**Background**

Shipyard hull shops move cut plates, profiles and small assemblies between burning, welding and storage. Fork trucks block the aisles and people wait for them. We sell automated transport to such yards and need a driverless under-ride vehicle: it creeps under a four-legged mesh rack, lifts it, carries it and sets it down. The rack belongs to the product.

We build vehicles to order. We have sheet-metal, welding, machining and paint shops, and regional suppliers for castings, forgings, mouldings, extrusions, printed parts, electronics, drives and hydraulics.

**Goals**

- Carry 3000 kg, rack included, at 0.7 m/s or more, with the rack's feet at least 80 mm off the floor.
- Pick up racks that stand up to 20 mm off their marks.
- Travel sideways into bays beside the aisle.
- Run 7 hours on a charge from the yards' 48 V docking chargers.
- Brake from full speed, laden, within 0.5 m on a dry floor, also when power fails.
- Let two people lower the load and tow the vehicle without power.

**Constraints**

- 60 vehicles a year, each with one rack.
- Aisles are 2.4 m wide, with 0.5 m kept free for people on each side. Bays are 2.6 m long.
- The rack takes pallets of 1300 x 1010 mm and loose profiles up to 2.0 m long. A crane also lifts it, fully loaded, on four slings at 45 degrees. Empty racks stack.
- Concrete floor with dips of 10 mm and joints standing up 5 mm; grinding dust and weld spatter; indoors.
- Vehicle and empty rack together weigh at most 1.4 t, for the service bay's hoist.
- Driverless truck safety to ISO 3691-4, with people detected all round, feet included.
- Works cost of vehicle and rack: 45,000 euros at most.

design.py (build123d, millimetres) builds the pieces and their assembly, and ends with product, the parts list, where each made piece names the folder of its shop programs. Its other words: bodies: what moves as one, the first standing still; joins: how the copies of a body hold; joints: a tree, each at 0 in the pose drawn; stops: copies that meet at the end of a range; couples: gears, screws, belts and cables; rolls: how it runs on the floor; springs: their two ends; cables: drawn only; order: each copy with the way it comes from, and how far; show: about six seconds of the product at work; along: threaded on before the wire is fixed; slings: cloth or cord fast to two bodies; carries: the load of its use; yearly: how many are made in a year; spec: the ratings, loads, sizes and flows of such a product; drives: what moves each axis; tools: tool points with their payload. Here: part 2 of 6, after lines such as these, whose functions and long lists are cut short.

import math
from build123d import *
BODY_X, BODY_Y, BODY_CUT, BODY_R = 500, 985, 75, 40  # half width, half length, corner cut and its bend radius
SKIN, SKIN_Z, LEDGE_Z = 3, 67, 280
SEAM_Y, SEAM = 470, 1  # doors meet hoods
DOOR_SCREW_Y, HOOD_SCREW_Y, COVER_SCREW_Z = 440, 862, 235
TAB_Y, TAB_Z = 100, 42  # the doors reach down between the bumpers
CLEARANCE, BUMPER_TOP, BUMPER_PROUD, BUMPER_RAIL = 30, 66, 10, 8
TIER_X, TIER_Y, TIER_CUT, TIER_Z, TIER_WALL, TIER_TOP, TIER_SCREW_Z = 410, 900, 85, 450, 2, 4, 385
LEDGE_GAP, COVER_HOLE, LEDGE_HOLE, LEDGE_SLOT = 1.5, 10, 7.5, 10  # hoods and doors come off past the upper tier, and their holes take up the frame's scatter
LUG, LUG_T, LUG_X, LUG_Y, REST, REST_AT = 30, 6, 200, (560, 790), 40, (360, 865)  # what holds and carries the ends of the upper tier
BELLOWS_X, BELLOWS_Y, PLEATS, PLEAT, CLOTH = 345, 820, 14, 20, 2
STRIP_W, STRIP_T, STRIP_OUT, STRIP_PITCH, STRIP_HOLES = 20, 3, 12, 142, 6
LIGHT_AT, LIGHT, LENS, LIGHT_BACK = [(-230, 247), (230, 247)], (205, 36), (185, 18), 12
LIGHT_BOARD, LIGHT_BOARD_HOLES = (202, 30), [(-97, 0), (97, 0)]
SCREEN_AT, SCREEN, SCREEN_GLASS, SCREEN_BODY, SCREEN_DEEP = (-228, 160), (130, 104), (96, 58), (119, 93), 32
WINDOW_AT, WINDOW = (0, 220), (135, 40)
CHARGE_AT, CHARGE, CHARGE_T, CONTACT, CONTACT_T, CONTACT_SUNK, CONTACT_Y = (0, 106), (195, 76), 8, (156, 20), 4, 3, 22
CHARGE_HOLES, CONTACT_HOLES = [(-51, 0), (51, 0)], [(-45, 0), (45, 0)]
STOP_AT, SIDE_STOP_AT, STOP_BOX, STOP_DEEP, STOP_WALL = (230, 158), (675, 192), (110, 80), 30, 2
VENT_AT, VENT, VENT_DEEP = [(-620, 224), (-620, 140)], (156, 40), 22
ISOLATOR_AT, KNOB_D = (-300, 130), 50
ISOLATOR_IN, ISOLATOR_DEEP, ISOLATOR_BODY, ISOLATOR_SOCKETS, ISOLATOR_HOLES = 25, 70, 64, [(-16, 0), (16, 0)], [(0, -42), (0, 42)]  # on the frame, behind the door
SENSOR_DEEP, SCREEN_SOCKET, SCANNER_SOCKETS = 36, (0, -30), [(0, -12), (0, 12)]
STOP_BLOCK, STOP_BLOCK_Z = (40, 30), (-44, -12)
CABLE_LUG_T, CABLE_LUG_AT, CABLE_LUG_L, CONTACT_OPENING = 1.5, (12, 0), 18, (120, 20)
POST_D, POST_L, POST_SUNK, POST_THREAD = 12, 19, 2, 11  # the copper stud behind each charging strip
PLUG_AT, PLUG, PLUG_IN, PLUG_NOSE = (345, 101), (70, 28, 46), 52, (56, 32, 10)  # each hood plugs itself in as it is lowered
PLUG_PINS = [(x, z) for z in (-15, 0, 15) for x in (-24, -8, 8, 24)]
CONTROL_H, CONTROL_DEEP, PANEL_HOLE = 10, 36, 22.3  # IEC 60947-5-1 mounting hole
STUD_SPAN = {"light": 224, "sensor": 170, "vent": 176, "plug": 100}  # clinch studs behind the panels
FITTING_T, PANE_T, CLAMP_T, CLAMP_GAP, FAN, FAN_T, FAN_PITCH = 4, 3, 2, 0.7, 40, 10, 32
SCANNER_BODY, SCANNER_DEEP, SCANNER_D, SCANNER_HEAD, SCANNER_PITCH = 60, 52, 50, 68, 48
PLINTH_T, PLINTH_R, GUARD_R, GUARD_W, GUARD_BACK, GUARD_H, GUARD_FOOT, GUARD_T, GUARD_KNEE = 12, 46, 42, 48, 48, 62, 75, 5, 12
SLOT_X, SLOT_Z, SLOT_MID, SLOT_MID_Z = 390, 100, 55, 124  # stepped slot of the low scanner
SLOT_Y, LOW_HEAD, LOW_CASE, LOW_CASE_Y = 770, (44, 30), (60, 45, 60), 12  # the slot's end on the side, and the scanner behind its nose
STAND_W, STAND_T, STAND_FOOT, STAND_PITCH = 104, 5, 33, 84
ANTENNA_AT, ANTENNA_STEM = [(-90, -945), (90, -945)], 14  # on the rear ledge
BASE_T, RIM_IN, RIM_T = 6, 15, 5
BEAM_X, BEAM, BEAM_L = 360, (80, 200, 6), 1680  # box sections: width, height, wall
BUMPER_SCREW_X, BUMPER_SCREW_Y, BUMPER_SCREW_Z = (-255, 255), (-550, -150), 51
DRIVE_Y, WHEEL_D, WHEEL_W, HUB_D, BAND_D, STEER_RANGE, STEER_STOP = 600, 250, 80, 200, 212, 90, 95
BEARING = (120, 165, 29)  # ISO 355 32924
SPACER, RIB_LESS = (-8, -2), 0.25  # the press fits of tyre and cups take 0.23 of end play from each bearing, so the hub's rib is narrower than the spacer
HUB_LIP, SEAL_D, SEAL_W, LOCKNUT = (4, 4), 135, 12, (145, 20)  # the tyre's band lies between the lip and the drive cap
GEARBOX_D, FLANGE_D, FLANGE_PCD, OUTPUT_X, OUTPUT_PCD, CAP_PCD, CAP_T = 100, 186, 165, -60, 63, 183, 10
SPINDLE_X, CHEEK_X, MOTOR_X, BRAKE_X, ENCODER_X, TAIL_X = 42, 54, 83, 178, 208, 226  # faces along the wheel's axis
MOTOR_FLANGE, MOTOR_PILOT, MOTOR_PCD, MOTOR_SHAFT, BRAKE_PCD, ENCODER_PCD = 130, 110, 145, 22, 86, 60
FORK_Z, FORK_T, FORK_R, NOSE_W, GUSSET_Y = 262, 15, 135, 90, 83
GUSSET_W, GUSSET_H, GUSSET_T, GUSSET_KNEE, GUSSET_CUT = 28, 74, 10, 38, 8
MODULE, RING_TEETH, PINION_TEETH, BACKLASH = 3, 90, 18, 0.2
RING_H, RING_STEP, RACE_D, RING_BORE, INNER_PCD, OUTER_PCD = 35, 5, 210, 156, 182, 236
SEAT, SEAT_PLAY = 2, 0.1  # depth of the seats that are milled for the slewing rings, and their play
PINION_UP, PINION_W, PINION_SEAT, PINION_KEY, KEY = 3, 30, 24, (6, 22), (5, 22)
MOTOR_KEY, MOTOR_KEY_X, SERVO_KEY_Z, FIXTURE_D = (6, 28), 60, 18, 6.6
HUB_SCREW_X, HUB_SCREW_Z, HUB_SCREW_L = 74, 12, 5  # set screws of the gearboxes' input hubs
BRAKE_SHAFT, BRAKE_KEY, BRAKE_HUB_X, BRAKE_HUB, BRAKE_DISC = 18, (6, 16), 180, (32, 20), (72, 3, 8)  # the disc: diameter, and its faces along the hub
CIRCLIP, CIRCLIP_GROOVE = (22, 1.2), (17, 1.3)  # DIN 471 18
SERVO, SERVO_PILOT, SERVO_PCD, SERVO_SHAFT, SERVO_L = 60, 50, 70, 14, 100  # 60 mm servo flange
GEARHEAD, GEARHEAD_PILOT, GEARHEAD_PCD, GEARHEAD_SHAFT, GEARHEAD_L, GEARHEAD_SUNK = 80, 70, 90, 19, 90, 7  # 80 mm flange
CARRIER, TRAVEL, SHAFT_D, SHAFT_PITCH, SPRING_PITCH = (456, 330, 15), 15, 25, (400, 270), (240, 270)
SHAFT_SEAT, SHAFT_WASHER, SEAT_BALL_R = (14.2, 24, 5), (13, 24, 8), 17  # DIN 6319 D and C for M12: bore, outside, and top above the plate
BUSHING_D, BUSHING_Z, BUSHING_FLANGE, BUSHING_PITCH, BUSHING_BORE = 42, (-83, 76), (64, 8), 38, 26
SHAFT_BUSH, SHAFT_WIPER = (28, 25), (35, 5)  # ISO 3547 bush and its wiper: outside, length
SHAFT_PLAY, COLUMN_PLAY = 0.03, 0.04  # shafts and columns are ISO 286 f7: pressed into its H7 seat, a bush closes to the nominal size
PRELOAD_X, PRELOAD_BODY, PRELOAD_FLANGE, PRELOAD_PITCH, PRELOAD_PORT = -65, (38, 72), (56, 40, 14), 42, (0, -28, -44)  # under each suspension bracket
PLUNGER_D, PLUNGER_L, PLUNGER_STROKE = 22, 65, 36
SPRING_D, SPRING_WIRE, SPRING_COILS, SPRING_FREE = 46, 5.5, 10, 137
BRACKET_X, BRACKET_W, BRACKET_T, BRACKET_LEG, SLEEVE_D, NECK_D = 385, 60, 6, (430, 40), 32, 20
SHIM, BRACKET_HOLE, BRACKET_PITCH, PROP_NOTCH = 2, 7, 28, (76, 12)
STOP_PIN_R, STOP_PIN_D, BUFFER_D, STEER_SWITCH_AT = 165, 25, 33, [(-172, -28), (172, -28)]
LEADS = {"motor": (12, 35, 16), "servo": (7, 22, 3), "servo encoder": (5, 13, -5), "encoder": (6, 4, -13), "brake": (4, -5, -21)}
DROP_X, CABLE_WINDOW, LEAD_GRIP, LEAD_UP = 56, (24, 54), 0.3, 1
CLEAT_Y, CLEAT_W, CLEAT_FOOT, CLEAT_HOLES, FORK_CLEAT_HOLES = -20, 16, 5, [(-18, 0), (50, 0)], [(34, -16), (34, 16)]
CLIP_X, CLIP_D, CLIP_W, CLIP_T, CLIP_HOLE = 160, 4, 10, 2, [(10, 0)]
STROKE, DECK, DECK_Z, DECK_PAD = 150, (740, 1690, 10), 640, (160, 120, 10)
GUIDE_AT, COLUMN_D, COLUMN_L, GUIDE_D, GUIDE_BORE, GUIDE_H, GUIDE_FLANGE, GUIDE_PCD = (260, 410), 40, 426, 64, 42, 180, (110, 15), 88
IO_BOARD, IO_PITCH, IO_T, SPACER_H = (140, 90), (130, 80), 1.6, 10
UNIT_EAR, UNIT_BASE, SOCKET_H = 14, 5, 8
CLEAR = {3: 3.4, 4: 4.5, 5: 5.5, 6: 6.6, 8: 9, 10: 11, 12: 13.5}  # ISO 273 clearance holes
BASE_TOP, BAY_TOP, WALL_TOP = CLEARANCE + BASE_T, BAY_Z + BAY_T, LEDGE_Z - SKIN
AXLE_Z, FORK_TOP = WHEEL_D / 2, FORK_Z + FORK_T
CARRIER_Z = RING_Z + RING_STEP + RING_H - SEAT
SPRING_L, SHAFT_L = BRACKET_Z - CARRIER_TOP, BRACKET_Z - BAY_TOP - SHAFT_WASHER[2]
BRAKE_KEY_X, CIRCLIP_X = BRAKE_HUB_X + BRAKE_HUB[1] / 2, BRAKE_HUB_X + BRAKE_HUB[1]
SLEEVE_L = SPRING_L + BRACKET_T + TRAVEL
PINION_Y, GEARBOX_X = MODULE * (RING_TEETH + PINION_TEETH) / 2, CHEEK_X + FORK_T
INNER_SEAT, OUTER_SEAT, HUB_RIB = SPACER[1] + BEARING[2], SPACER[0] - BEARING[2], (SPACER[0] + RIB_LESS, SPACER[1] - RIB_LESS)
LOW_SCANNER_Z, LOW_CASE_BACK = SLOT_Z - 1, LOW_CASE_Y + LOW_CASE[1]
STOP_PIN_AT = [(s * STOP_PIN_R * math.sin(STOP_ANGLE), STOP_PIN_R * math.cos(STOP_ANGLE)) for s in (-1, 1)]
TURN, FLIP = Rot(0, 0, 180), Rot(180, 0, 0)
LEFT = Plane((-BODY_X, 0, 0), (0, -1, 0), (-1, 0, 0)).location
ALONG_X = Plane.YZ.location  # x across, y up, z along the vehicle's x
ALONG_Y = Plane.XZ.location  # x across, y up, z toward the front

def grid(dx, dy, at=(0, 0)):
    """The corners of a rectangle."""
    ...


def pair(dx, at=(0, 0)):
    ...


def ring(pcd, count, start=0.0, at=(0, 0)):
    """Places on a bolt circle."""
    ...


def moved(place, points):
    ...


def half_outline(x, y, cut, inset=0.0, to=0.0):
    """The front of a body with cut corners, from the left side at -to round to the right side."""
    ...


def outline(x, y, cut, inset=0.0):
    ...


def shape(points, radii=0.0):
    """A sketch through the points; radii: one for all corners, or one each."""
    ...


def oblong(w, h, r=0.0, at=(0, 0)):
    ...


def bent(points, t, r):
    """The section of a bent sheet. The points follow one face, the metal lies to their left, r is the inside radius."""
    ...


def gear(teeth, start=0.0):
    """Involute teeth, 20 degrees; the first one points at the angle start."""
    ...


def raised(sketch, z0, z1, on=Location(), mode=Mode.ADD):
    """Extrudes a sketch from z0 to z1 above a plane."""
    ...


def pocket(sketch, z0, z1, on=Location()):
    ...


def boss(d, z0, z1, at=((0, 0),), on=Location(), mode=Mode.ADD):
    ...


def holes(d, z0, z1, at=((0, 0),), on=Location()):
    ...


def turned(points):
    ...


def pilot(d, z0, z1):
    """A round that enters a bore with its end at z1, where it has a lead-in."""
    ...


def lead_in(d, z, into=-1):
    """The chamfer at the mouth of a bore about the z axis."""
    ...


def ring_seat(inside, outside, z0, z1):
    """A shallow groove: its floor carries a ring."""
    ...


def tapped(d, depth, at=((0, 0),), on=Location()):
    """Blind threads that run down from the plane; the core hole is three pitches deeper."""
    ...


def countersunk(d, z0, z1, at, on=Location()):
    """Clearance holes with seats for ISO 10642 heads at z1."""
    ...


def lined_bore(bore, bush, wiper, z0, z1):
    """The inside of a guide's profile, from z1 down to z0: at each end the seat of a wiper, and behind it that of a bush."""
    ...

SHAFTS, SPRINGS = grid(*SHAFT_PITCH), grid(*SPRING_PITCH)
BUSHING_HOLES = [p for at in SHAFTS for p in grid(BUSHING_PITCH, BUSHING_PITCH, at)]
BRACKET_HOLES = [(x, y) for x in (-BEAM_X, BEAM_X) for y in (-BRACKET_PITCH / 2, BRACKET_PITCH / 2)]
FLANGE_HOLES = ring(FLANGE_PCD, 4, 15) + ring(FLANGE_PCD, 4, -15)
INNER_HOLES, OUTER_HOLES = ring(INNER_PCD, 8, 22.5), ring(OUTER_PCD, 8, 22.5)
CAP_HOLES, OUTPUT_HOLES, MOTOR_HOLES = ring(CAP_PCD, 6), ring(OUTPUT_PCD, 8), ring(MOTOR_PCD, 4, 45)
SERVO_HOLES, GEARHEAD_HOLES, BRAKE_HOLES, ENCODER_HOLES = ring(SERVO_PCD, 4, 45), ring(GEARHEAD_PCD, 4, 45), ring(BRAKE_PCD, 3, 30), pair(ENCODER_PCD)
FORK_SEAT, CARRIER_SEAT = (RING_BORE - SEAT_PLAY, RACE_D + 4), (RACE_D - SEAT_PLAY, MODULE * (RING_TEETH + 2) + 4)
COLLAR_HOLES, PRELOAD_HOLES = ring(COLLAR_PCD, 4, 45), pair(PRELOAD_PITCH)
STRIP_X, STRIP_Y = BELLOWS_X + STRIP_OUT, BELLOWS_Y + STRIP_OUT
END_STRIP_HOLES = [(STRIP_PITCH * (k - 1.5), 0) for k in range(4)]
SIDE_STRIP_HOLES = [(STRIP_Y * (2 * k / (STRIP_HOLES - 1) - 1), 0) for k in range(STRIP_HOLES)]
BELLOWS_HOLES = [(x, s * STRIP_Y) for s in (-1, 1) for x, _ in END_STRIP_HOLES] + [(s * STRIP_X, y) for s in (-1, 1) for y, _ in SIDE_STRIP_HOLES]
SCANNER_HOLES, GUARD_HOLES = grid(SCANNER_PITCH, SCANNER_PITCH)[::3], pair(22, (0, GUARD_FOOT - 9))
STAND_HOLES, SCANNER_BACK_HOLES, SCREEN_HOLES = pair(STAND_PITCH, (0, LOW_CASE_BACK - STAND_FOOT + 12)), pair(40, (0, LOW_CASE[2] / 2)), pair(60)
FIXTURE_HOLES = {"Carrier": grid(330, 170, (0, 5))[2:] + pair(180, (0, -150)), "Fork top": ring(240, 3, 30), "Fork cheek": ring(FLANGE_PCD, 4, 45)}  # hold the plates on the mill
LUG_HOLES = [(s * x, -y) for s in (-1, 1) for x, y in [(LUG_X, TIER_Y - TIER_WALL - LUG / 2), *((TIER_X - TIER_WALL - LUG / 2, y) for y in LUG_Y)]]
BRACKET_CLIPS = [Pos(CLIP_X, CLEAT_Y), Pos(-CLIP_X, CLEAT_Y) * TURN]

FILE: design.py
def door():
    """Drawn on the left side."""
    half = SEAM_Y - SEAM
    raised(bent([(-TIER_X - LEDGE_GAP, LEDGE_Z), (-BODY_X, LEDGE_Z), (-BODY_X, TAB_Z)], SKIN, SKIN), -half, half, ALONG_Y)
    for s in (-1, 1):
        pocket(oblong(2 * (half - TAB_Y + 2), 2 * (SKIN_Z - TAB_Z), 3, (s * half, TAB_Z)), -SKIN, 0, LEFT)
    holes(COVER_HOLE, -SKIN, 0, pair(2 * DOOR_SCREW_Y, (0, COVER_SCREW_Z)), LEFT)


def make_switch_door():
    with BuildPart() as p:
        door()
        holes(KNOB_D + 5, -SKIN, 0, [ISOLATOR_AT], LEFT)
    return p.part


def make_battery_door():
    with BuildPart() as p:
        door()
    return p.part


def make_tier_end():
    """It slides off lengthwise, to open the control plate or the flow divider, with the deck in place."""
    with BuildPart() as p:
        raised(bent(half_outline(TIER_X, TIER_Y, TIER_CUT, to=SEAM_Y + SEAM), TIER_WALL, TIER_WALL), WALL_TOP, TIER_Z - TIER_TOP)
    return p.part


def make_tier_lug():
    with BuildPart() as p:
        raised(oblong(LUG, LUG, 2), 0, LUG_T)
        holes(4, 0, LUG_T)
    return p.part


def make_tier_side():
    """y is the height above the floor."""
    with BuildPart() as p:
        raised(oblong(2 * SEAM_Y, TIER_Z - TIER_TOP - WALL_TOP, at=(0, (TIER_Z - TIER_TOP + WALL_TOP) / 2)), -TIER_WALL, 0)
        holes(COVER_HOLE, -TIER_WALL, 0, pair(2 * DOOR_SCREW_Y, (0, TIER_SCREW_Z)))
    return p.part


def make_tier_top():
    with BuildPart() as p:
        raised(shape(outline(TIER_X, TIER_Y, TIER_CUT), 2 * TIER_WALL), 0, TIER_TOP)
        pocket(oblong(2 * (BELLOWS_X - PLEAT - 3), 2 * (BELLOWS_Y - PLEAT - 3), 10), 0, TIER_TOP)
        holes(CLEAR[5], 0, TIER_TOP, BELLOWS_HOLES)
        countersunk(4, 0, TIER_TOP, LUG_HOLES + moved(TURN, LUG_HOLES))
    return p.part


def clamp_strip(length, at):
    with BuildPart() as p:
        raised(oblong(length, STRIP_W), 0, STRIP_T)
        holes(4, 0, STRIP_T, at)
    return p.part


def make_end_strip():
    return clamp_strip(2 * BELLOWS_X, END_STRIP_HOLES)


def make_side_strip():
    return clamp_strip(2 * STRIP_Y + STRIP_W, SIDE_STRIP_HOLES)


def make_bellows():
    """The cloth is 0.4 thick, so that the pleats fold into 40; it is drawn at the thickness of its flanges"""
    height, lead = DECK_Z - TIER_Z, CLOTH + STRIP_T
    folds = [(0, PLEAT), *((lead + (height - 2 * lead) * k / (2 * PLEATS), PLEAT * (1 - k % 2)) for k in range(2 * PLEATS + 1)), (height, PLEAT)]
    skin = lambda less: [Pos(0, 0, z) * oblong(2 * (BELLOWS_X - deep - less), 2 * (BELLOWS_Y - deep - less)) for z, deep in folds]
    with BuildPart() as p:
        loft(skin(0), ruled=True)
        for z in (0, height - CLOTH):
            raised(oblong(2 * STRIP_X + STRIP_W, 2 * STRIP_Y + STRIP_W), z, z + CLOTH)
        loft(skin(CLOTH), ruled=True, mode=Mode.SUBTRACT)
        holes(CLEAR[5], 0, height, BELLOWS_HOLES)
    return p.part


def bumper_band(inset, depth):
    return bent(half_outline(BODY_X, BODY_Y, BODY_CUT, inset, TAB_Y), depth, BODY_R - inset - depth)


def make_bumper_rail():
    with BuildPart() as p:
        raised(bumper_band(RIM_IN - BUMPER_RAIL, BUMPER_RAIL), CLEARANCE, BUMPER_TOP)
        holes(5, 0, BODY_Y, [(x, BUMPER_SCREW_Z) for x in BUMPER_SCREW_X], ALONG_Y)
        holes(5, -BODY_X, BODY_X, [(y, BUMPER_SCREW_Z) for y in BUMPER_SCREW_Y], ALONG_X)
    return p.part


def make_bumper_rubber():
    depth, height = BUMPER_PROUD + RIM_IN - BUMPER_RAIL, BUMPER_TOP - CLEARANCE
    with BuildPart() as p:
        with BuildLine() as path:
            FilletPolyline(*half_outline(BODY_X, BODY_Y, BODY_CUT, RIM_IN - BUMPER_RAIL, TAB_Y), radius=BODY_R - RIM_IN + BUMPER_RAIL)
        start = Plane((RIM_IN - BUMPER_RAIL - BODY_X, -TAB_Y, CLEARANCE), (-1, 0, 0), (0, 1, 0))
        sweep((start * shape([(0, 0), (depth, 0), (depth, height), (0, height)], [0, 12, 12, 0])).faces(), path.wire())
    return p.part


# ---------------------------------------------------------------- fittings of the panels; z = 0 is the panel's outer face
def ears(kind, width):
    """Lugs that lie behind the panel on two clinch studs."""
    raised(oblong(STUD_SPAN[kind] + 14, width, 3), -SKIN - FITTING_T, -SKIN)
    holes(CLEAR[4], -SKIN - FITTING_T, -SKIN, pair(STUD_SPAN[kind]))


def make_light_housing():
    with BuildPart() as p:
        raised(oblong(LIGHT[0] - 0.8, LIGHT[1] - 0.8, 3), -LIGHT_BACK, 3)
        ears("light", 20)
        pocket(oblong(LENS[0] + 0.5, LENS[1] + 0.5, 2), 0, 3)
        pocket(oblong(LENS[0] - 4, LENS[1] - 4, 2), -LIGHT_BACK, 0)
        pocket(oblong(LENS[0] - 4, LIGHT[1] - 9, 2), -LIGHT_BACK, -SKIN)
        holes(2.3, -LIGHT_BACK, -2.5, LIGHT_BOARD_HOLES)
    return p.part


def make_light_lens():
    with BuildPart() as p:
        raised(oblong(*LENS, 2), 0, PANE_T)
    return p.part


def make_light_board():
    with BuildPart() as p:
        raised(oblong(*LIGHT_BOARD, 2), 0, IO_T)
        holes(3.2, 0, IO_T, LIGHT_BOARD_HOLES)
    return p.part


def make_screen_case():
    with BuildPart() as p:
        raised(oblong(*SCREEN, 5), 0, 5)
        chamfer(p.edges().group_by(Axis.Z)[-1], 2)
        raised(oblong(*SCREEN_BODY, 2), -SCREEN_DEEP, 0)
        pocket(oblong(SCREEN_GLASS[0] + 12, SCREEN_GLASS[1] + 22, 2), 4, 5)
        pocket(oblong(*SCREEN_GLASS, at=(0, 4)), 2, 5)
        holes(4, -SCREEN_DEEP, 10 - SCREEN_DEEP, SCREEN_HOLES)
        boss(12, -SCREEN_DEEP - SOCKET_H, -SCREEN_DEEP, [SCREEN_SOCKET])
    return p.part


def make_screen_glass():
    with BuildPart() as p:
        raised(oblong(*SCREEN_GLASS, at=(0, 4)), 2, 4)
    return p.part


def make_screen_clamp():
    """Its legs bear on the back of the panel, and its back stands off the screen: the screws spring it home, with 100 N."""
    half, back = SCREEN_BODY[0] / 2 + 8, SCREEN_DEEP + CLAMP_GAP + CLAMP_T
    with BuildPart() as p:
        raised(bent([(-half, -SKIN), (-half, -back), (half, -back), (half, -SKIN)], CLAMP_T, CLAMP_T), -15, 15, ALONG_Y)
        holes(CLEAR[4], -back, 0, SCREEN_HOLES)
    return p.part


def make_sensor_window():
    with BuildPart() as p:
        raised(oblong(WINDOW[0] + 14, WINDOW[1] + 14, 4), 0, PANE_T)
    return p.part


def make_docking_sensor():
    with BuildPart() as p:
        raised(oblong(STUD_SPAN["sensor"] - 14, WINDOW[1], 3), -SENSOR_DEEP, -SKIN)
        ears("sensor", 16)
        pocket(oblong(WINDOW[0] + 16, WINDOW[1] + 2), -SKIN - 4, -SKIN)
        holes(20, -10, -SKIN, pair(80))
        boss(12, -SENSOR_DEEP - SOCKET_H, -SENSOR_DEEP)
    return p.part


def make_charging_block():
    with BuildPart() as p:
        raised(oblong(*CHARGE, 4), 0, CHARGE_T)
        for s in (-1, 1):
            pocket(oblong(CONTACT[0] + 0.4, CONTACT[1] + 0.4, 3.5, (0, s * CONTACT_Y)), CHARGE_T - CONTACT_SUNK, CHARGE_T)
            holes(CLEAR[5], 0, CHARGE_T, CONTACT_HOLES, Pos(0, s * CONTACT_Y))
            holes(POST_D + 3, 0, CHARGE_T, [(0, s * CONTACT_Y)])
        countersunk(5, 0, CHARGE_T, CHARGE_HOLES)
    return p.part


def make_charging_strip():
    with BuildPart() as p:
        raised(oblong(*CONTACT, 3.5), 0, CONTACT_T)
        countersunk(5, 0, CONTACT_T, CONTACT_HOLES)
        holes(POST_D + 0.1, 0, POST_SUNK)
    return p.part


def post_profile():
    return [(0, 0), (POST_D / 2 - 0.5, 0), (POST_D / 2, 0.5), (POST_D / 2, POST_L), (0, POST_L)]


def make_charging_stud():
    """Brazed into the back of a strip. The lug is bolted to its end, so that copper lies on copper and no plastic is clamped."""
    with BuildPart() as p:
        turned(post_profile())
        tapped(6, POST_THREAD, on=Pos(0, 0, POST_L))
    return p.part


def make_cable_lug():
    """Right-angled tube lug for 10 mm2 on M6."""
    with BuildPart() as p:
        raised(oblong(CABLE_LUG_AT[0] + 13, 13, 6, (CABLE_LUG_AT[0] / 2, 0)), 0, CABLE_LUG_T)
        boss(8, 0, CABLE_LUG_L, [CABLE_LUG_AT])
        holes(6.4, 0, CABLE_LUG_T)
    return p.part


def make_stop_box():
    """A tray of four flanges, welded behind its opening."""
    t, floor = STOP_WALL, -STOP_DEEP - STOP_WALL
    x, y = STOP_BOX[0] / 2 + t, STOP_BOX[1] / 2 + t
    with BuildPart() as p:
        raised(bent([(-x, -SKIN), (-x, floor), (x, floor), (x, -SKIN)], t, t), 2.5 * t - y, y - 2.5 * t, ALONG_Y)
        raised(bent([(-y, -SKIN), (-y, floor), (y, floor), (y, -SKIN)], t, t), 2.5 * t - x, x - 2.5 * t, ALONG_X)
        holes(PANEL_HOLE, floor, 0)
    return p.part


def make_stop_collar():
    """z = 0 is the floor of the stop box."""
    with BuildPart() as p:
        turned([(0, -18), (11, -18), (11, 0), (30, 0), (30, 2), (15, 3), (15, 12), (0, 12)])
    return p.part


def make_stop_mushroom():
    with BuildPart() as p:
        turned([(0, 12), (11, 12), (11, 16), (20, 18), (20, 28), (0, 28)])
        fillet(p.edges().group_by(Axis.Z)[-1], 7)
    return p.part


def make_stop_contacts():
    with BuildPart() as p:
        boss(32, STOP_BLOCK_Z[1], -STOP_WALL)
        raised(oblong(*STOP_BLOCK, 3), *STOP_BLOCK_Z)
        holes(22, -20, 0)
    return p.part


def make_vent_insert():
    w, h = VENT[0] - 0.8, VENT[1] - 0.8
    with BuildPart() as p:
        raised(oblong(w, h, 3), -VENT_DEEP, 1.5)
        ears("vent", 18)
        pocket(oblong(w - 8, h - 6, 2), 7 - VENT_DEEP, -1.5)
        for k in range(-2, 3):
            for at in pair(w / 2 - 2, (0, 6.5 * k)):
                pocket(oblong(w / 2 - 7, 3, 1, at), -1.5, 1.5)
        holes(FAN - 6, -VENT_DEEP, 7 - VENT_DEEP)
        holes(2.3, -VENT_DEEP, 7 - VENT_DEEP, grid(FAN_PITCH, FAN_PITCH)[::3])
    return p.part


def make_fan():
    with BuildPart() as p:
        raised(oblong(FAN, FAN, 3), 0, FAN_T)
        holes(FAN - 3, 2, FAN_T)
        boss(18, 0, FAN_T - 1)
        holes(8, 0, 2, ring(28, 4))
        holes(CLEAR[3], 0, FAN_T, grid(FAN_PITCH, FAN_PITCH))
    return p.part


def make_isolator():
    """Its knob reaches through the door, which comes off without it."""
    flange = FITTING_T - ISOLATOR_IN
    with BuildPart() as p:
        raised(oblong(ISOLATOR_BODY, ISOLATOR_BODY, 6), -ISOLATOR_DEEP, -ISOLATOR_IN)
        raised(oblong(ISOLATOR_BODY, 2 * ISOLATOR_HOLES[1][1] + 14, 6), -ISOLATOR_IN, flange)
        holes(CLEAR[4], -ISOLATOR_IN, flange, ISOLATOR_HOLES)
        boss(KNOB_D, flange, 6)
        raised(oblong(14, KNOB_D - 4, 6), 6, 22)
        boss(2 * SOCKET_H, -ISOLATOR_DEEP - 2 * SOCKET_H, -ISOLATOR_DEEP, ISOLATOR_SOCKETS)
    return p.part


def make_hood_plug():
    """It floats on its bracket, and its tapered nose finds the socket."""
    w, h, depth = PLUG
    down = Pos(0, 0, -PLUG_IN) * ALONG_Y
    with BuildPart() as p:
        raised(oblong(w, depth, 4), -h / 2, h / 2, down)
        raised(oblong(*PLUG_NOSE[:2], 4), h / 2, h / 2 + PLUG_NOSE[2], down)
        chamfer(p.edges().group_by(Axis.Y)[0], 3)
        raised(oblong(w - 10, 20, 3), depth / 2 - PLUG_IN, -SKIN)
        ears("plug", 20)
        boss(12, -h / 2 - SOCKET_H, -h / 2, PLUG_PINS, down)
    return p.part


def panel_device():
    """What the three controls share: a raised bezel and an M22 x 1 barrel."""
    turned([(0, -CONTROL_DEEP), (10, -CONTROL_DEEP), (10, -16), (11, -15), (11, 0), (15, 0), (15, CONTROL_H - 2), (13, CONTROL_H), (0, CONTROL_H)])


def make_reset_button():
    with BuildPart() as p:
        panel_device()
        ring_seat(21, 23, CONTROL_H - 2, CONTROL_H)
    return p.part


def make_key_switch():
    with BuildPart() as p:
        panel_device()
        pocket(oblong(10, 2.5), 0, CONTROL_H)
    return p.part


def make_pendant_socket():
    with BuildPart() as p:
        panel_device()
        ring_seat(14, 19, 0, CONTROL_H)
    return p.part


def make_antenna():
    with BuildPart() as p:
        boss(50, 0, 16)
        fillet(p.edges().group_by(Axis.Z)[-1], 8)
        boss(12, -ANTENNA_STEM, 0)
    return p.part


# ---------------------------------------------------------------- scanners; y points inward
def make_navigation_scanner():
    """The head stands on z = 0."""
    r, head = SCANNER_D / 2, SCANNER_HEAD
    with BuildPart() as p:
        raised(oblong(SCANNER_BODY, SCANNER_BODY, 5), -SCANNER_DEEP, 0)
        turned([(0, 0), (r, 0), (r, head - 50), (r - 6, head - 6), (r - 5, head - 5), (r - 5, head), (0, head)])
        boss(12, -SCANNER_DEEP - SOCKET_H, -SCANNER_DEEP, SCANNER_SOCKETS)
        holes(4, -12, 0, SCANNER_HOLES)
    return p.part


def make_low_scanner():
    """Its nose lies in the slot's step, 2.5 behind the hood's face and 12.5 behind the bumper's. Its head hangs under z = 0, and sees about 190 degrees through the slot."""
    (w, depth, height), r, nose = LOW_CASE, SCANNER_D / 2, SLOT_MID_Z - SLOT_Z
    with BuildPart() as p:
        raised(oblong(w, depth, 5, (0, LOW_CASE_Y + depth / 2)), 0, height)
        raised(oblong(2 * r, LOW_CASE_Y, at=(0, LOW_CASE_Y / 2)), 0, nose)
        turned([(0, -LOW_HEAD[1]), (LOW_HEAD[0] / 2 - 3, -LOW_HEAD[1]), (LOW_HEAD[0] / 2, 0), (r, 0), (r, nose), (0, nose)])
        boss(12, height, height + SOCKET_H, [(0, LOW_CASE_Y + depth / 2)])
        holes(4, -LOW_CASE_BACK, 10 - LOW_CASE_BACK, SCANNER_BACK_HOLES, ALONG_Y)
    return p.part


def make_scanner_plinth():
    r = PLINTH_R
    with BuildPart() as p:
        raised(shape([(-r, -r), (r, -r), (r, GUARD_FOOT), (-r, GUARD_FOOT)], [r - 8, r - 8, 6, 6]), 0, PLINTH_T)
        holes(SCANNER_D + 4, 0, PLINTH_T)
        countersunk(4, 0, PLINTH_T, SCANNER_HOLES)
        holes(5, 0, PLINTH_T, GUARD_HOLES)
    return p.part


def make_scanner_guard():
    t, under, back = GUARD_T, GUARD_H - GUARD_T, GUARD_BACK + GUARD_T
    strap = shape([(0, under), (GUARD_BACK, under), (GUARD_BACK, 0), (GUARD_FOOT, 0), (GUARD_FOOT, t), (back, t), (back, GUARD_H), (0, GUARD_H)], [0, GUARD_KNEE, 2 * t, 0, 0, t, GUARD_KNEE + t, 0])
    with BuildPart() as p:
        boss(2 * GUARD_R, under, GUARD_H)
        pocket(oblong(GUARD_W, 2 * GUARD_KNEE + 2, at=(0, GUARD_BACK)), under, GUARD_H)
        raised(strap, -GUARD_W / 2, GUARD_W / 2, ALONG_X)
        holes(CLEAR[5], 0, GUARD_T, GUARD_HOLES)
    return p.part


def make_scanner_stand():
    """Holds the low scanner by its back, in its blind quarter; the foot reaches forward under it, and is screwed down on both sides."""
    back, height = LOW_CASE_BACK + STAND_T, LOW_SCANNER_Z - BASE_TOP
    with BuildPart() as p:
        raised(bent([(LOW_CASE_BACK - STAND_FOOT, 0), (back, 0), (back, height + LOW_CASE[2])], STAND_T, STAND_T), -STAND_W / 2, STAND_W / 2, ALONG_X)
        holes(CLEAR[5], 0, STAND_T, STAND_HOLES)
        holes(CLEAR[4], -back, 0, [(x, height + z) for x, z in SCANNER_BACK_HOLES], ALONG_Y)
    return p.part


# ---------------------------------------------------------------- drive unit
def make_fork_top():
    """The ring's seat and the gearhead's bore are milled in one clamping of the welded fork, and fix the gears' distance."""
    with BuildPart() as p:
        with BuildSketch() as plan:
            Circle(FORK_R)
            with Locations((0, PINION_Y / 2)):
                RectangleRounded(NOSE_W, PINION_Y + NOSE_W - 4, 14)
            fillet([v for v in plan.vertices() if abs(math.hypot(v.X, v.Y) - FORK_R) < 0.01 and v.Y > 1], 10)
        extrude(amount=FORK_T)
        ring_seat(*FORK_SEAT, FORK_T - SEAT, FORK_T)
        pocket(oblong(*CABLE_WINDOW, 6, (DROP_X, 0)), 0, FORK_T)
        holes(4, 0, FORK_T, FORK_CLEAT_HOLES)
        holes(10, 0, FORK_T, INNER_HOLES)
        holes(GEARHEAD_PILOT, 0, FORK_T, [(0, PINION_Y)])
        holes(CLEAR[6], 0, FORK_T, GEARHEAD_HOLES, Pos(0, PINION_Y))
        holes(11, FORK_T - GEARHEAD_SUNK, FORK_T, GEARHEAD_HOLES, Pos(0, PINION_Y))
        holes(FIXTURE_D, 0, FORK_T, FIXTURE_HOLES["Fork top"])
    return p.part


def make_fork_cheek():
    """About the wheel's axis; the notch at the top passes the cables."""
    r, top, notch = FLANGE_D / 2 + 2, FORK_Z - AXLE_Z, 40
    with BuildPart() as p:
        raised(shape([(-r, 0), (r, 0), (r, top), (notch, top), (notch, r + 5), (-notch, r + 5), (-notch, top), (-r, top)], [0, 0, 0, 0, 10, 10, 0, 0]), 0, FORK_T)
        boss(2 * r, 0, FORK_T)
        holes(GEARBOX_D, 0, FORK_T)
        lead_in(GEARBOX_D, FORK_T)
        holes(CLEAR[10], 0, FORK_T, FLANGE_HOLES)
        holes(FIXTURE_D, 0, FORK_T, FIXTURE_HOLES["Fork cheek"])
    return p.part


def make_fork_gusset():
    """It keeps its full width past the cheek's notch, and ends beside the gearbox's flange."""
    cut = GUSSET_CUT
    with BuildPart() as p:
        raised(shape([(cut, 0), (GUSSET_W, 0), (GUSSET_W, -GUSSET_KNEE), (cut, -GUSSET_H), (0, -GUSSET_H), (0, -cut)]), 0, GUSSET_T)
    return p.part


def lead_seat(d, at, toward, z0, z1, on=Location()):
    """A lead snaps through the narrow mouth into a seat that squeezes it."""
    holes(d - LEAD_GRIP, z0, z1, [at], on)
    pocket(oblong(d + 2, 0.75 * d, at=(d / 2 + 1, 0)), z0, z1, on * Pos(*at) * Rot(0, 0, toward))


def make_fork_cleat():
    """Holds the leads where they enter the fork, so that they twist in their free loop and not at their plugs."""
    near, width = FORK_CLEAT_HOLES[0][0] - 6, CABLE_WINDOW[1]
    with BuildPart() as p:
        raised(oblong(DROP_X - near, width, 3, ((DROP_X + near) / 2, 0)), 0, CLEAT_FOOT)
        raised(oblong(18, width, 2, (DROP_X - 4, 0)), 0, 2 * CLEAT_FOOT)
        for d, _, y in LEADS.values():
            lead_seat(d, (DROP_X, y), 0, 0, 2 * CLEAT_FOOT)
        holes(CLEAR[4], 0, CLEAT_FOOT, FORK_CLEAT_HOLES)
    return p.part


def make_bracket_cleat():
    """Holds the leads on the suspension bracket, at the other end of their loop."""
    (left, _), (right, _) = CLEAT_HOLES
    with BuildPart() as p:
        raised(oblong(right - left + 11, CLEAT_W, 3, ((left + right) / 2, 0)), 0, CLEAT_FOOT)
        raised(oblong(right - left - 9, 17, at=((left + right) / 2, 8.5)), -CLEAT_W / 2, CLEAT_W / 2, ALONG_Y)
        for d, x, _ in LEADS.values():
            lead_seat(d, (x, d / 2 + LEAD_UP), -90, -CLEAT_W / 2, CLEAT_W / 2, ALONG_Y)
        holes(CLEAR[4], 0, CLEAT_FOOT, CLEAT_HOLES)
    return p.part


def make_cable_clip():
    """The cable runs along y."""
    reach = CLIP_HOLE[0][0] + CLIP_W / 2
    with BuildPart() as p:
        raised(oblong(reach, CLIP_W, at=(reach / 2, 0)), 0, CLIP_T)
        boss(CLIP_D + 2 * LEAD_UP, -CLIP_W / 2, CLIP_W / 2, [(0, CLIP_D / 2 + LEAD_UP + 0.1)], ALONG_Y)
        holes(CLIP_D, -CLIP_W, CLIP_W, [(0, CLIP_D / 2 + LEAD_UP)], ALONG_Y)
        holes(CLEAR[4], 0, CLIP_T, CLIP_HOLE)
    return p.part


def spindle_profile():
    """The bearings' inner rings stand still, so their seat is g6 and they slide on."""
    bore, seat, end = GEARBOX_D / 2, (BEARING[0] - 0.03) / 2, OUTER_SEAT - LOCKNUT[1] - 2
    return [(bore + 1.5, end), (seat - 1.5, end), (seat, end + 1.5), (seat, INNER_SEAT), (SEAL_D / 2 - 1, INNER_SEAT), (SEAL_D / 2, INNER_SEAT + 1),
            (SEAL_D / 2, SPINDLE_X), (FLANGE_D / 2, SPINDLE_X), (FLANGE_D / 2, CHEEK_X), (bore + 0.5, CHEEK_X), (bore, CHEEK_X - 0.5), (bore, 15), (bore + 1, 14), (bore + 1, end + 0.5)]

def make_wheel_spindle():
    """Hollow, round the gearbox; M120 x 2 at its end."""
    with BuildPart() as p:
        turned(spindle_profile())
        holes(10, SPINDLE_X, CHEEK_X, FLANGE_HOLES)
    return p.part


def hub_profile():
    """The tyre's seat is as long as its band; the lip behind it passes round the spindle's flange."""
    r, seat, rib, half, room = HUB_D / 2, (BEARING[1] - 0.08) / 2, BEARING[1] / 2 - 5, WHEEL_W / 2, FLANGE_D / 2 + 2
    lip, end = r + HUB_LIP[0], half + HUB_LIP[1]
    return [(seat + 1, -half), (r - 1, -half), (r, 1 - half), (r, half), (lip, half), (lip, end), (room, end), (room, half), (seat + 1, half), (seat, half - 1),
            (seat, HUB_RIB[1]), (rib, HUB_RIB[1]), (rib, HUB_RIB[0]), (seat, HUB_RIB[0]), (seat, 1 - half)]


def make_wheel_hub():
    with BuildPart() as p:
        turned(hub_profile())
        tapped(8, 18, CAP_HOLES, Pos(0, 0, -WHEEL_W / 2) * FLIP)
    return p.part


def cap_profile():
    r, spigot, room, face, back = HUB_D / 2 + HUB_LIP[0], (BEARING[1] - 0.16) / 2, LOCKNUT[0] / 2 + 4, -WHEEL_W / 2, OUTPUT_X - CAP_T
    return [(15, back), (r - 2, back), (r, back + 2), (r, face), (spigot, face), (spigot, face + 1.5), (spigot - 0.5, face + 2), (room, face + 2), (room, OUTPUT_X), (15, OUTPUT_X)]


def make_drive_cap():
    with BuildPart() as p:
        turned(cap_profile())
        holes(CLEAR[8], OUTPUT_X - CAP_T, 0, CAP_HOLES + OUTPUT_HOLES)
    return p.part


def sleeve(inside, outside, z0, z1):
    with BuildPart() as p:
        boss(outside, z0, z1)
        holes(inside, z0, z1)
    return p.part


def make_tyre():
    with BuildPart() as p:
        boss(WHEEL_D, -WHEEL_W / 2, WHEEL_W / 2)
        fillet(p.edges().filter_by(GeomType.CIRCLE), 6)
        holes(BAND_D, -WHEEL_W / 2, WHEEL_W / 2)
    return p.part


def make_tyre_band():
    """As sold its bore is 0.3 under the hub's size; it is drawn 0.09 under"""
    bore, r, half = (HUB_D - 0.09) / 2, BAND_D / 2, WHEEL_W / 2
    with BuildPart() as p:
        turned([(bore + 1, -half), (r, -half), (r, half), (bore + 1, half), (bore, half - 1), (bore, 1 - half)])
    return p.part


def make_bearing_cone():
    """With its rollers; the wide end is at the top."""
    bore, outside, width = BEARING
    with BuildPart() as p:
        turned([(bore / 2, 0), (outside / 2 - 11, 0), (outside / 2 - 5.5, width), (bore / 2 + 1.5, width), (bore / 2, width - 1.5)])
    return p.part


def make_bearing_cup():
    _, outside, width = BEARING
    with BuildPart() as p:
        turned([(outside / 2 - 10.9, 0), (outside / 2 - 1.5, 0), (outside / 2, 1.5), (outside / 2, width - 6), (outside / 2 - 6.5, width - 6)])
    return p.part


def spacer_profile(over=0.0):
    """over: what each face has left for grinding."""
    bore, r, (z0, z1) = BEARING[0] / 2 + 0.1, SEAL_D / 2, SPACER
    return [(bore + 0.5 + over, z0 - over), (r, z0 - over), (r, z1 + over), (bore + 0.5 + over, z1 + over), (bore, z1 - 0.5), (bore, z0 + 0.5)]


def make_bearing_spacer():
    """The locknut clamps it between the two cones; it is ground to leave 0.02 to 0.08 of end play, as measured in the hub with the tyre pressed on."""
    with BuildPart() as p:
        turned(spacer_profile())
    return p.part


def make_hub_seal():
    """Its lip is 0.8 under the spindle's size."""
    lip, r = SEAL_D / 2 - 0.4, BEARING[1] / 2
    with BuildPart() as p:
        turned([(lip + 2, 0), (r, 0), (r, SEAL_W), (lip + 3, SEAL_W), (lip, 3)])
    return p.part


def make_locknut():
    with BuildPart() as p:
        boss(LOCKNUT[0], 0, LOCKNUT[1])
        holes(BEARING[0], 0, LOCKNUT[1])
        with PolarLocations(LOCKNUT[0] / 2, 4):
            Box(8, 12, 3 * LOCKNUT[1], mode=Mode.SUBTRACT)
    return p.part


def make_wheel_gearbox():
    with BuildPart() as p:
        pilot(GEARBOX_D - 0.06, GEARBOX_X, OUTPUT_X + 10)
        boss(FLANGE_D, GEARBOX_X, MOTOR_X)
        holes(MOTOR_PILOT, MOTOR_X - 4, MOTOR_X)
        holes(84.1, OUTPUT_X, 30)
        holes(40.1, 30, MOTOR_X)
        holes(CLEAR[10], GEARBOX_X, MOTOR_X, FLANGE_HOLES)
        holes(8, GEARBOX_X, MOTOR_X, MOTOR_HOLES)
        holes(5, 0, FLANGE_D, [(0, HUB_SCREW_X)], ALONG_Y)
    return p.part


def make_gearbox_output():
    with BuildPart() as p:
        boss(84, OUTPUT_X, 29)
        holes(16.1, 0, 29)
        holes(8, OUTPUT_X, OUTPUT_X + 16, OUTPUT_HOLES)
    return p.part


def make_gearbox_input():
    with BuildPart() as p:
        boss(40, 30, MOTOR_X - 5)
        boss(16, 1, 30)
        holes(MOTOR_SHAFT, MOTOR_X - 42, MOTOR_X)
        keyway(MOTOR_KEY, MOTOR_SHAFT, MOTOR_X - 42, MOTOR_X)
        holes(4, 0, 20, [(0, HUB_SCREW_X)], ALONG_Y)
    return p.part


def make_traction_stator():
    with BuildPart() as p:
        raised(oblong(MOTOR_FLANGE, MOTOR_FLANGE, 12), MOTOR_X, MOTOR_X + 12)
        pilot(MOTOR_PILOT - 0.04, MOTOR_X, MOTOR_X - 3)
        boss(124, MOTOR_X, BRAKE_X)
        raised(oblong(36, 70, 4, (LEADS["motor"][2], 90)), BRAKE_X - 50, BRAKE_X - 8)
        holes(81, MOTOR_X + 12, BRAKE_X - 12)
        holes(MOTOR_SHAFT + 0.06, MOTOR_X - 3, BRAKE_X)
        holes(CLEAR[8], MOTOR_X, MOTOR_X + 12, MOTOR_HOLES)
        holes(5, BRAKE_X - 10, BRAKE_X, BRAKE_HOLES)
    return p.part


def make_traction_rotor():
    """Keyed at both ends: to the gearbox, and to the brake's hub, which lies between a shoulder and a circlip."""
    with BuildPart() as p:
        pilot(MOTOR_SHAFT - 0.02, BRAKE_HUB_X, MOTOR_X - 40)
        boss(80, MOTOR_X + 13, BRAKE_X - 13)
        pilot(BRAKE_SHAFT - 0.02, BRAKE_HUB_X, ENCODER_X - 2)
        boss(8, ENCODER_X - 2, TAIL_X - 5)
        ring_seat(CIRCLIP_GROOVE[0], MOTOR_SHAFT, CIRCLIP_X, CIRCLIP_X + CIRCLIP_GROOVE[1])
        pocket(key_outline(MOTOR_KEY), 0, MOTOR_KEY[0], key_seat(MOTOR_KEY, MOTOR_SHAFT, MOTOR_KEY_X))
        pocket(key_outline(BRAKE_KEY), 0, BRAKE_KEY[0], key_seat(BRAKE_KEY, BRAKE_SHAFT, BRAKE_KEY_X))
    return p.part


def make_wheel_brake():
    """Drawn released, with 0.1 of air on each side of its disc."""
    disc, z0, z1 = BRAKE_DISC
    with BuildPart() as p:
        boss(100, BRAKE_X, ENCODER_X)
        holes(BRAKE_HUB[0] + 4, BRAKE_X, ENCODER_X)
        holes(disc + 2, BRAKE_HUB_X + z0 - 0.1, BRAKE_HUB_X + z1 + 0.1)
        holes(CLEAR[5], BRAKE_X, ENCODER_X, BRAKE_HOLES)
        holes(10, BRAKE_X + 12, ENCODER_X, BRAKE_HOLES)
        holes(4, ENCODER_X - 9, ENCODER_X, ENCODER_HOLES)
    return p.part


def make_brake_hub():
    """With the friction disc that slides on its splines; they are drawn as one"""
    with BuildPart() as p:
        boss(BRAKE_HUB[0], 0, BRAKE_HUB[1])
        boss(*BRAKE_DISC)
        holes(BRAKE_SHAFT, 0, BRAKE_HUB[1])
        lead_in(BRAKE_SHAFT, 0, 1)
        keyway(BRAKE_KEY, BRAKE_SHAFT, 0, BRAKE_HUB[1])
    return p.part


def make_brake_circlip():
    outside, t = CIRCLIP
    with BuildPart() as p:
        boss(outside, 0, t)
        raised(oblong(4, 11, 1.5, (-outside / 2, 0)), 0, t)
        holes(CIRCLIP_GROOVE[0], 0, t)
        pocket(oblong(outside, 2, at=(-outside / 2, 0)), 0, t)
        holes(2, 0, t, [(-outside / 2, s * 3.2) for s in (-1, 1)])
    return p.part


def make_wheel_encoder():
    with BuildPart() as p:
        boss(46, ENCODER_X, TAIL_X)
        raised(oblong(ENCODER_PCD + 10, 12, 4), ENCODER_X, ENCODER_X + 3)
        holes(8.1, ENCODER_X, TAIL_X - 3)
        holes(CLEAR[4], ENCODER_X, TAIL_X, ENCODER_HOLES)
    return p.part


def make_slewing_ring_inner():
    with BuildPart() as p:
        boss(RACE_D - 0.1, 0, RING_H)
        holes(RING_BORE, 0, RING_H)
        lead_in(RING_BORE, 0, 1)
        holes(CLEAR[10], 0, RING_H, INNER_HOLES)
        holes(18, RING_H - 13, RING_H, INNER_HOLES)
    return p.part


def make_slewing_ring_outer():
    with BuildPart() as p:
        raised(gear(RING_TEETH, 90), 0, RING_H)
        holes(RACE_D, 0, RING_H)
        lead_in(RACE_D, RING_H)
        holes(12, RING_H - 24, RING_H, OUTER_HOLES)
    return p.part


def pinion_profile():
    bore, tip = GEARHEAD_SHAFT / 2, MODULE * (PINION_TEETH + 2) / 2
    return [(bore + 0.5, 0), (tip, 0), (tip, PINION_W), (14, PINION_W), (14, PINION_SEAT), (bore, PINION_SEAT), (bore, 0.5)]


def make_steering_pinion():
    with BuildPart() as p:
        turned([(r + 1 if r > GEARHEAD_SHAFT else r, z) for r, z in pinion_profile()])
        raised(gear(PINION_TEETH), 0, PINION_W, mode=Mode.INTERSECT)
        keyway(PINION_KEY, GEARHEAD_SHAFT, 0, PINION_SEAT)
    return p.part


def key_outline(key):
    with BuildSketch() as sketch:
        SlotOverall(key[1], key[0], rotation=90)
    return sketch.sketch


def key_seat(key, shaft, z):
    """Where a DIN 6885 key lies in a shaft, on its +x side."""
    return Pos(shaft / 2 - key[0] / 2 - 0.5, 0, z) * ALONG_X


def keyway_depth(key, shaft):
    return shaft / 2 + key[0] / 2 - 0.2


def keyway(key, shaft, z0, z1):
    depth = keyway_depth(key, shaft)
    pocket(oblong(depth, key[0], at=(depth / 2, 0)), z0, z1)


def make_key(key):
    with BuildPart() as p:
        raised(key_outline(key), 0, key[0])
    return p.part


def make_steering_gearhead():
    """z = 0 is its flange, under the fork's top; its lower end takes the servo."""
    with BuildPart() as p:
        raised(oblong(GEARHEAD, GEARHEAD, 3), -14, 0)
        boss(GEARHEAD - 2, 16 - GEARHEAD_L, 0)
        raised(oblong(SERVO, SERVO, 3), -GEARHEAD_L, 16 - GEARHEAD_L)
        pilot(GEARHEAD_PILOT - 0.04, 0, 3)
        holes(25.06, -10, 3)
        holes(56.1, -46, -10)
        holes(26.1, -GEARHEAD_L, -46)
        holes(SERVO_PILOT, -GEARHEAD_L, 4 - GEARHEAD_L)
        holes(6, -14, 0, GEARHEAD_HOLES)
        holes(5, -GEARHEAD_L, 16 - GEARHEAD_L, SERVO_HOLES)
        holes(5, -SERVO, 0, [(0, HUB_SCREW_Z - GEARHEAD_L)], ALONG_Y)
    return p.part


def make_gearhead_output():
    shoulder = FORK_T + PINION_UP
    end = shoulder + PINION_SEAT - 0.5
    with BuildPart() as p:
        boss(56, -45.5, -10.5)
        boss(25, -11, shoulder)
        pilot(GEARHEAD_SHAFT - 0.02, shoulder, end)
        pocket(key_outline(PINION_KEY), 0, PINION_KEY[0], key_seat(PINION_KEY, GEARHEAD_SHAFT, shoulder + PINION_SEAT / 2))
        holes(8.1, -46, -32)
        holes(5, end - 13, end)
    return p.part


def make_gearhead_input():
    with BuildPart() as p:
        boss(26, 6 - GEARHEAD_L, -46.5)
        boss(8, -46.5, -33)
        holes(SERVO_SHAFT, -GEARHEAD_L, 32 - GEARHEAD_L)
        keyway(KEY, SERVO_SHAFT, -GEARHEAD_L, 32 - GEARHEAD_L)
        holes(4, -13, 0, [(0, HUB_SCREW_Z - GEARHEAD_L)], ALONG_Y)
    return p.part


def make_steering_stator():
    """z = 0 is its flange; the absolute encoder sits under its end."""
    with BuildPart() as p:
        raised(oblong(SERVO, SERVO, 3), -8, 0)
        pilot(SERVO_PILOT - 0.04, 0, 3)
        boss(SERVO - 4, -SERVO_L, 0)
        boss(14, 0, SERVO / 2 + 8, [(0, -40)], ALONG_X)
        holes(33, 12 - SERVO_L, -12)
        holes(SERVO_SHAFT + 0.06, -SERVO_L, 3)
        holes(CLEAR[5], -8, 0, SERVO_HOLES)
    return p.part


def make_steering_encoder():
    with BuildPart() as p:
        boss(SERVO - 4, -SERVO_L - 28, -SERVO_L)
        boss(12, 0, SERVO / 2 + 8, [(0, -SERVO_L - 14)], ALONG_X)
    return p.part


def make_steering_rotor():
    with BuildPart() as p:
        pilot(SERVO_SHAFT - 0.02, 1 - SERVO_L, 30)
        boss(32, 13 - SERVO_L, -13)
        pocket(key_outline(KEY), 0, KEY[0], key_seat(KEY, SERVO_SHAFT, SERVO_KEY_Z))
    return p.part


def make_carrier():
    t = CARRIER[2]
    with BuildPart() as p:
        raised(oblong(*CARRIER[:2], 12), 0, t)
        ring_seat(*CARRIER_SEAT, 0, SEAT)
        holes(RING_BORE, 0, t)
        holes(CLEAR[12], 0, t, OUTER_HOLES + STOP_PIN_AT)
        holes(BUSHING_D, 0, t, SHAFTS)
        holes(5, 0, t, BUSHING_HOLES)
        holes(12, 0, t, SPRINGS + STEER_SWITCH_AT)
        holes(FIXTURE_D, 0, t, FIXTURE_HOLES["Carrier"])
    return p.part


def bushing_profile():
    """z = 0 is under the flange; the seat below that centres it in the carrier."""
    (d, t), (z0, z1) = BUSHING_FLANGE, BUSHING_Z
    r, seat = BUSHING_D / 2 - 0.5, (BUSHING_D - 0.04) / 2
    return [(r - 1, z0), (r, z0 + 1), (r, -CARRIER[2] - 2), (seat, -CARRIER[2]), (seat, 0), (d / 2, 0), (d / 2, t), (r, t), (r, z1 - 1), (r - 1, z1),
            *lined_bore(BUSHING_BORE, SHAFT_BUSH, SHAFT_WIPER, z0, z1)]


def make_slide_bushing():
    """Holds two bushes 124 apart. The lower one takes 0.78 of the wheel's pull: 2 MPa at rated pull, and 8 when the laden wheel skids."""
    with BuildPart() as p:
        turned(bushing_profile())
        holes(CLEAR[5], 0, BUSHING_FLANGE[1], grid(BUSHING_PITCH, BUSHING_PITCH))
    return p.part


def make_plain_bush(shaft, size):
    """Steel-backed and lined with PTFE, it runs without grease; z = 0 is its outer end."""
    r, bore, length = (size[0] + 0.06) / 2, (shaft + 0.06) / 2, size[1]
    with BuildPart() as p:
        turned([(bore + 0.4, 0), (r, 0), (r, 1 - length), (r - 0.4, -length), (bore + 0.4, -length), (bore, 0.4 - length), (bore, -0.4)])
    return p.part


def make_wiper(shaft, size):
    """Its lip is 0.4 under the shaft's size; z = 0 is its outer end."""
    r, lip, length = (size[0] + 0.08) / 2, shaft / 2 - 0.2, size[1]
    with BuildPart() as p:
        turned([(lip + 1, 0), (r, 0), (r, 0.5 - length), (r - 0.5, -length), (lip + 2, -length), (lip, -1)])
    return p.part


def bar_profile(d, length):
    return [(0, 0), (d / 2 - 1, 0), (d / 2, 1), (d / 2, length - 1), (d / 2 - 1, length), (0, length)]


def make_suspension_shaft():
    with BuildPart() as p:
        turned(bar_profile(SHAFT_D - SHAFT_PLAY, SHAFT_L))
        tapped(12, 22, on=FLIP)
        tapped(10, 22, on=Pos(0, 0, SHAFT_L))
    return p.part


def seat_cone(r):
    """The height of the seat's 120 degree cone, whose rim lies 2 inside the edge."""
    return SHAFT_SEAT[2] - (SHAFT_SEAT[1] / 2 - 2 - r) * math.tan(math.radians(30))


def make_shaft_seat():
    bore, r, h = SHAFT_SEAT[0] / 2, SHAFT_SEAT[1] / 2, SHAFT_SEAT[2]
    with BuildPart() as p:
        turned([(bore, 0), (r, 0), (r, h), (r - 2, h), (bore, seat_cone(bore))])
    return p.part


def make_shaft_washer():
    """It tilts in its seat, so that the shaft stands in line with its bushes on the welded plate; z = 0 is that plate."""
    bore, outside, top = SHAFT_WASHER
    with BuildPart() as p:
        boss(outside, 0, top)
        with Locations((0, 0, seat_cone(0) + SEAT_BALL_R / math.cos(math.radians(30)))):
            Sphere(SEAT_BALL_R, mode=Mode.INTERSECT)
        holes(bore, 0, top)
    return p.part


def make_preload_cylinder():
    """Hangs under a suspension bracket, from z = 0. It shares the oil of the nearest lift cylinder, and so presses on the carrier with 0.3 of that one's load."""
    (d, length), (_, out, z) = PRELOAD_BODY, PRELOAD_PORT
    with BuildPart() as p:
        raised(oblong(*PRELOAD_FLANGE[:2], 6), -PRELOAD_FLANGE[2], 0)
        boss(d, -length, 0)
        boss(14, 0, -out, [(0, z)], ALONG_Y)
        holes(PLUNGER_D + 0.06, -length, PLUNGER_L + PLUNGER_STROKE / 2 - SPRING_L)
        holes(6, 1 - PRELOAD_FLANGE[2], 0, PRELOAD_HOLES)
    return p.part


def make_preload_plunger():
    """It only stands on the carrier, and so takes no side load."""
    with BuildPart() as p:
        turned(bar_profile(PLUNGER_D, PLUNGER_L))
    return p.part


def sleeve_profile():
    step = SPRING_L - TRAVEL
    return [(CLEAR[12] / 2, 0), (SLEEVE_D / 2, 0), (SLEEVE_D / 2, step - 1), (SLEEVE_D / 2 - 1, step), (NECK_D / 2, step), (NECK_D / 2, SLEEVE_L - 0.5), (NECK_D / 2 - 0.5, SLEEVE_L), (CLEAR[12] / 2, SLEEVE_L)]


def make_spring_sleeve():
    """Guides a spring; its shoulder ends the travel upward, the washer on its top downward."""
    with BuildPart() as p:
        turned(sleeve_profile())
    return p.part


def make_suspension_spring():
    return sleeve(SPRING_D - 2 * SPRING_WIRE, SPRING_D, 0, SPRING_L)


def make_suspension_bracket():
    t, edge = BRACKET_T, BRACKET_W / 2
    with BuildPart() as p:
        raised(oblong(2 * BRACKET_X, BRACKET_W, 6), 0, t)
        raised(bent([(edge + 3 * t, t - BRACKET_LEG[1]), (edge + 3 * t, t), (0, t)], t, 10), -BRACKET_LEG[0] / 2, BRACKET_LEG[0] / 2, ALONG_X)
        for at in pair(2 * GUIDE_AT[0], (0, edge)):  # room for a service prop, whichever way it is put round the column
            pocket(oblong(PROP_NOTCH[0], 2 * PROP_NOTCH[1], 6, at), 0, t)
        holes(BRACKET_HOLE, 0, t, BRACKET_HOLES)
        holes(4, 0, t, moved(Pos(0, CLEAT_Y), CLEAT_HOLES) + [h for clip in BRACKET_CLIPS for h in moved(clip, CLIP_HOLE)])
        holes(CLEAR[10], 0, t, pair(SHAFT_PITCH[0]))
        holes(CLEAR[6], 0, t, moved(Pos(PRELOAD_X, 0), PRELOAD_HOLES))
        holes(NECK_D + 2, 0, t, pair(SPRING_PITCH[0]))
    return p.part


def make_bracket_shim():
    """Packed to suit, so that the bracket lies on the shafts' ends and on the welded beam."""
    with BuildPart() as p:
        raised(oblong(2 * (BRACKET_X - BEAM_X), BRACKET_W, 6), 0, SHIM)
        holes(BRACKET_HOLE, 0, SHIM, [(0, y) for _, y in BRACKET_HOLES[:2]])
    return p.part


def stop_pin_profile():
    length = CARRIER_Z - FORK_Z
    return [(0, -3), (BUFFER_D / 2 - 1, -3), (BUFFER_D / 2 - 1, 0), (STOP_PIN_D / 2, 0), (STOP_PIN_D / 2, length - 0.5), (STOP_PIN_D / 2 - 0.5, length), (0, length)]


def make_steering_stop():
    with BuildPart() as p:
        turned(stop_pin_profile())
        tapped(12, 20, on=Pos(0, 0, CARRIER_Z - FORK_Z))
    return p.part


def make_stop_buffer():
    return sleeve(STOP_PIN_D - 0.7, BUFFER_D, 0, CARRIER_Z - FORK_Z)
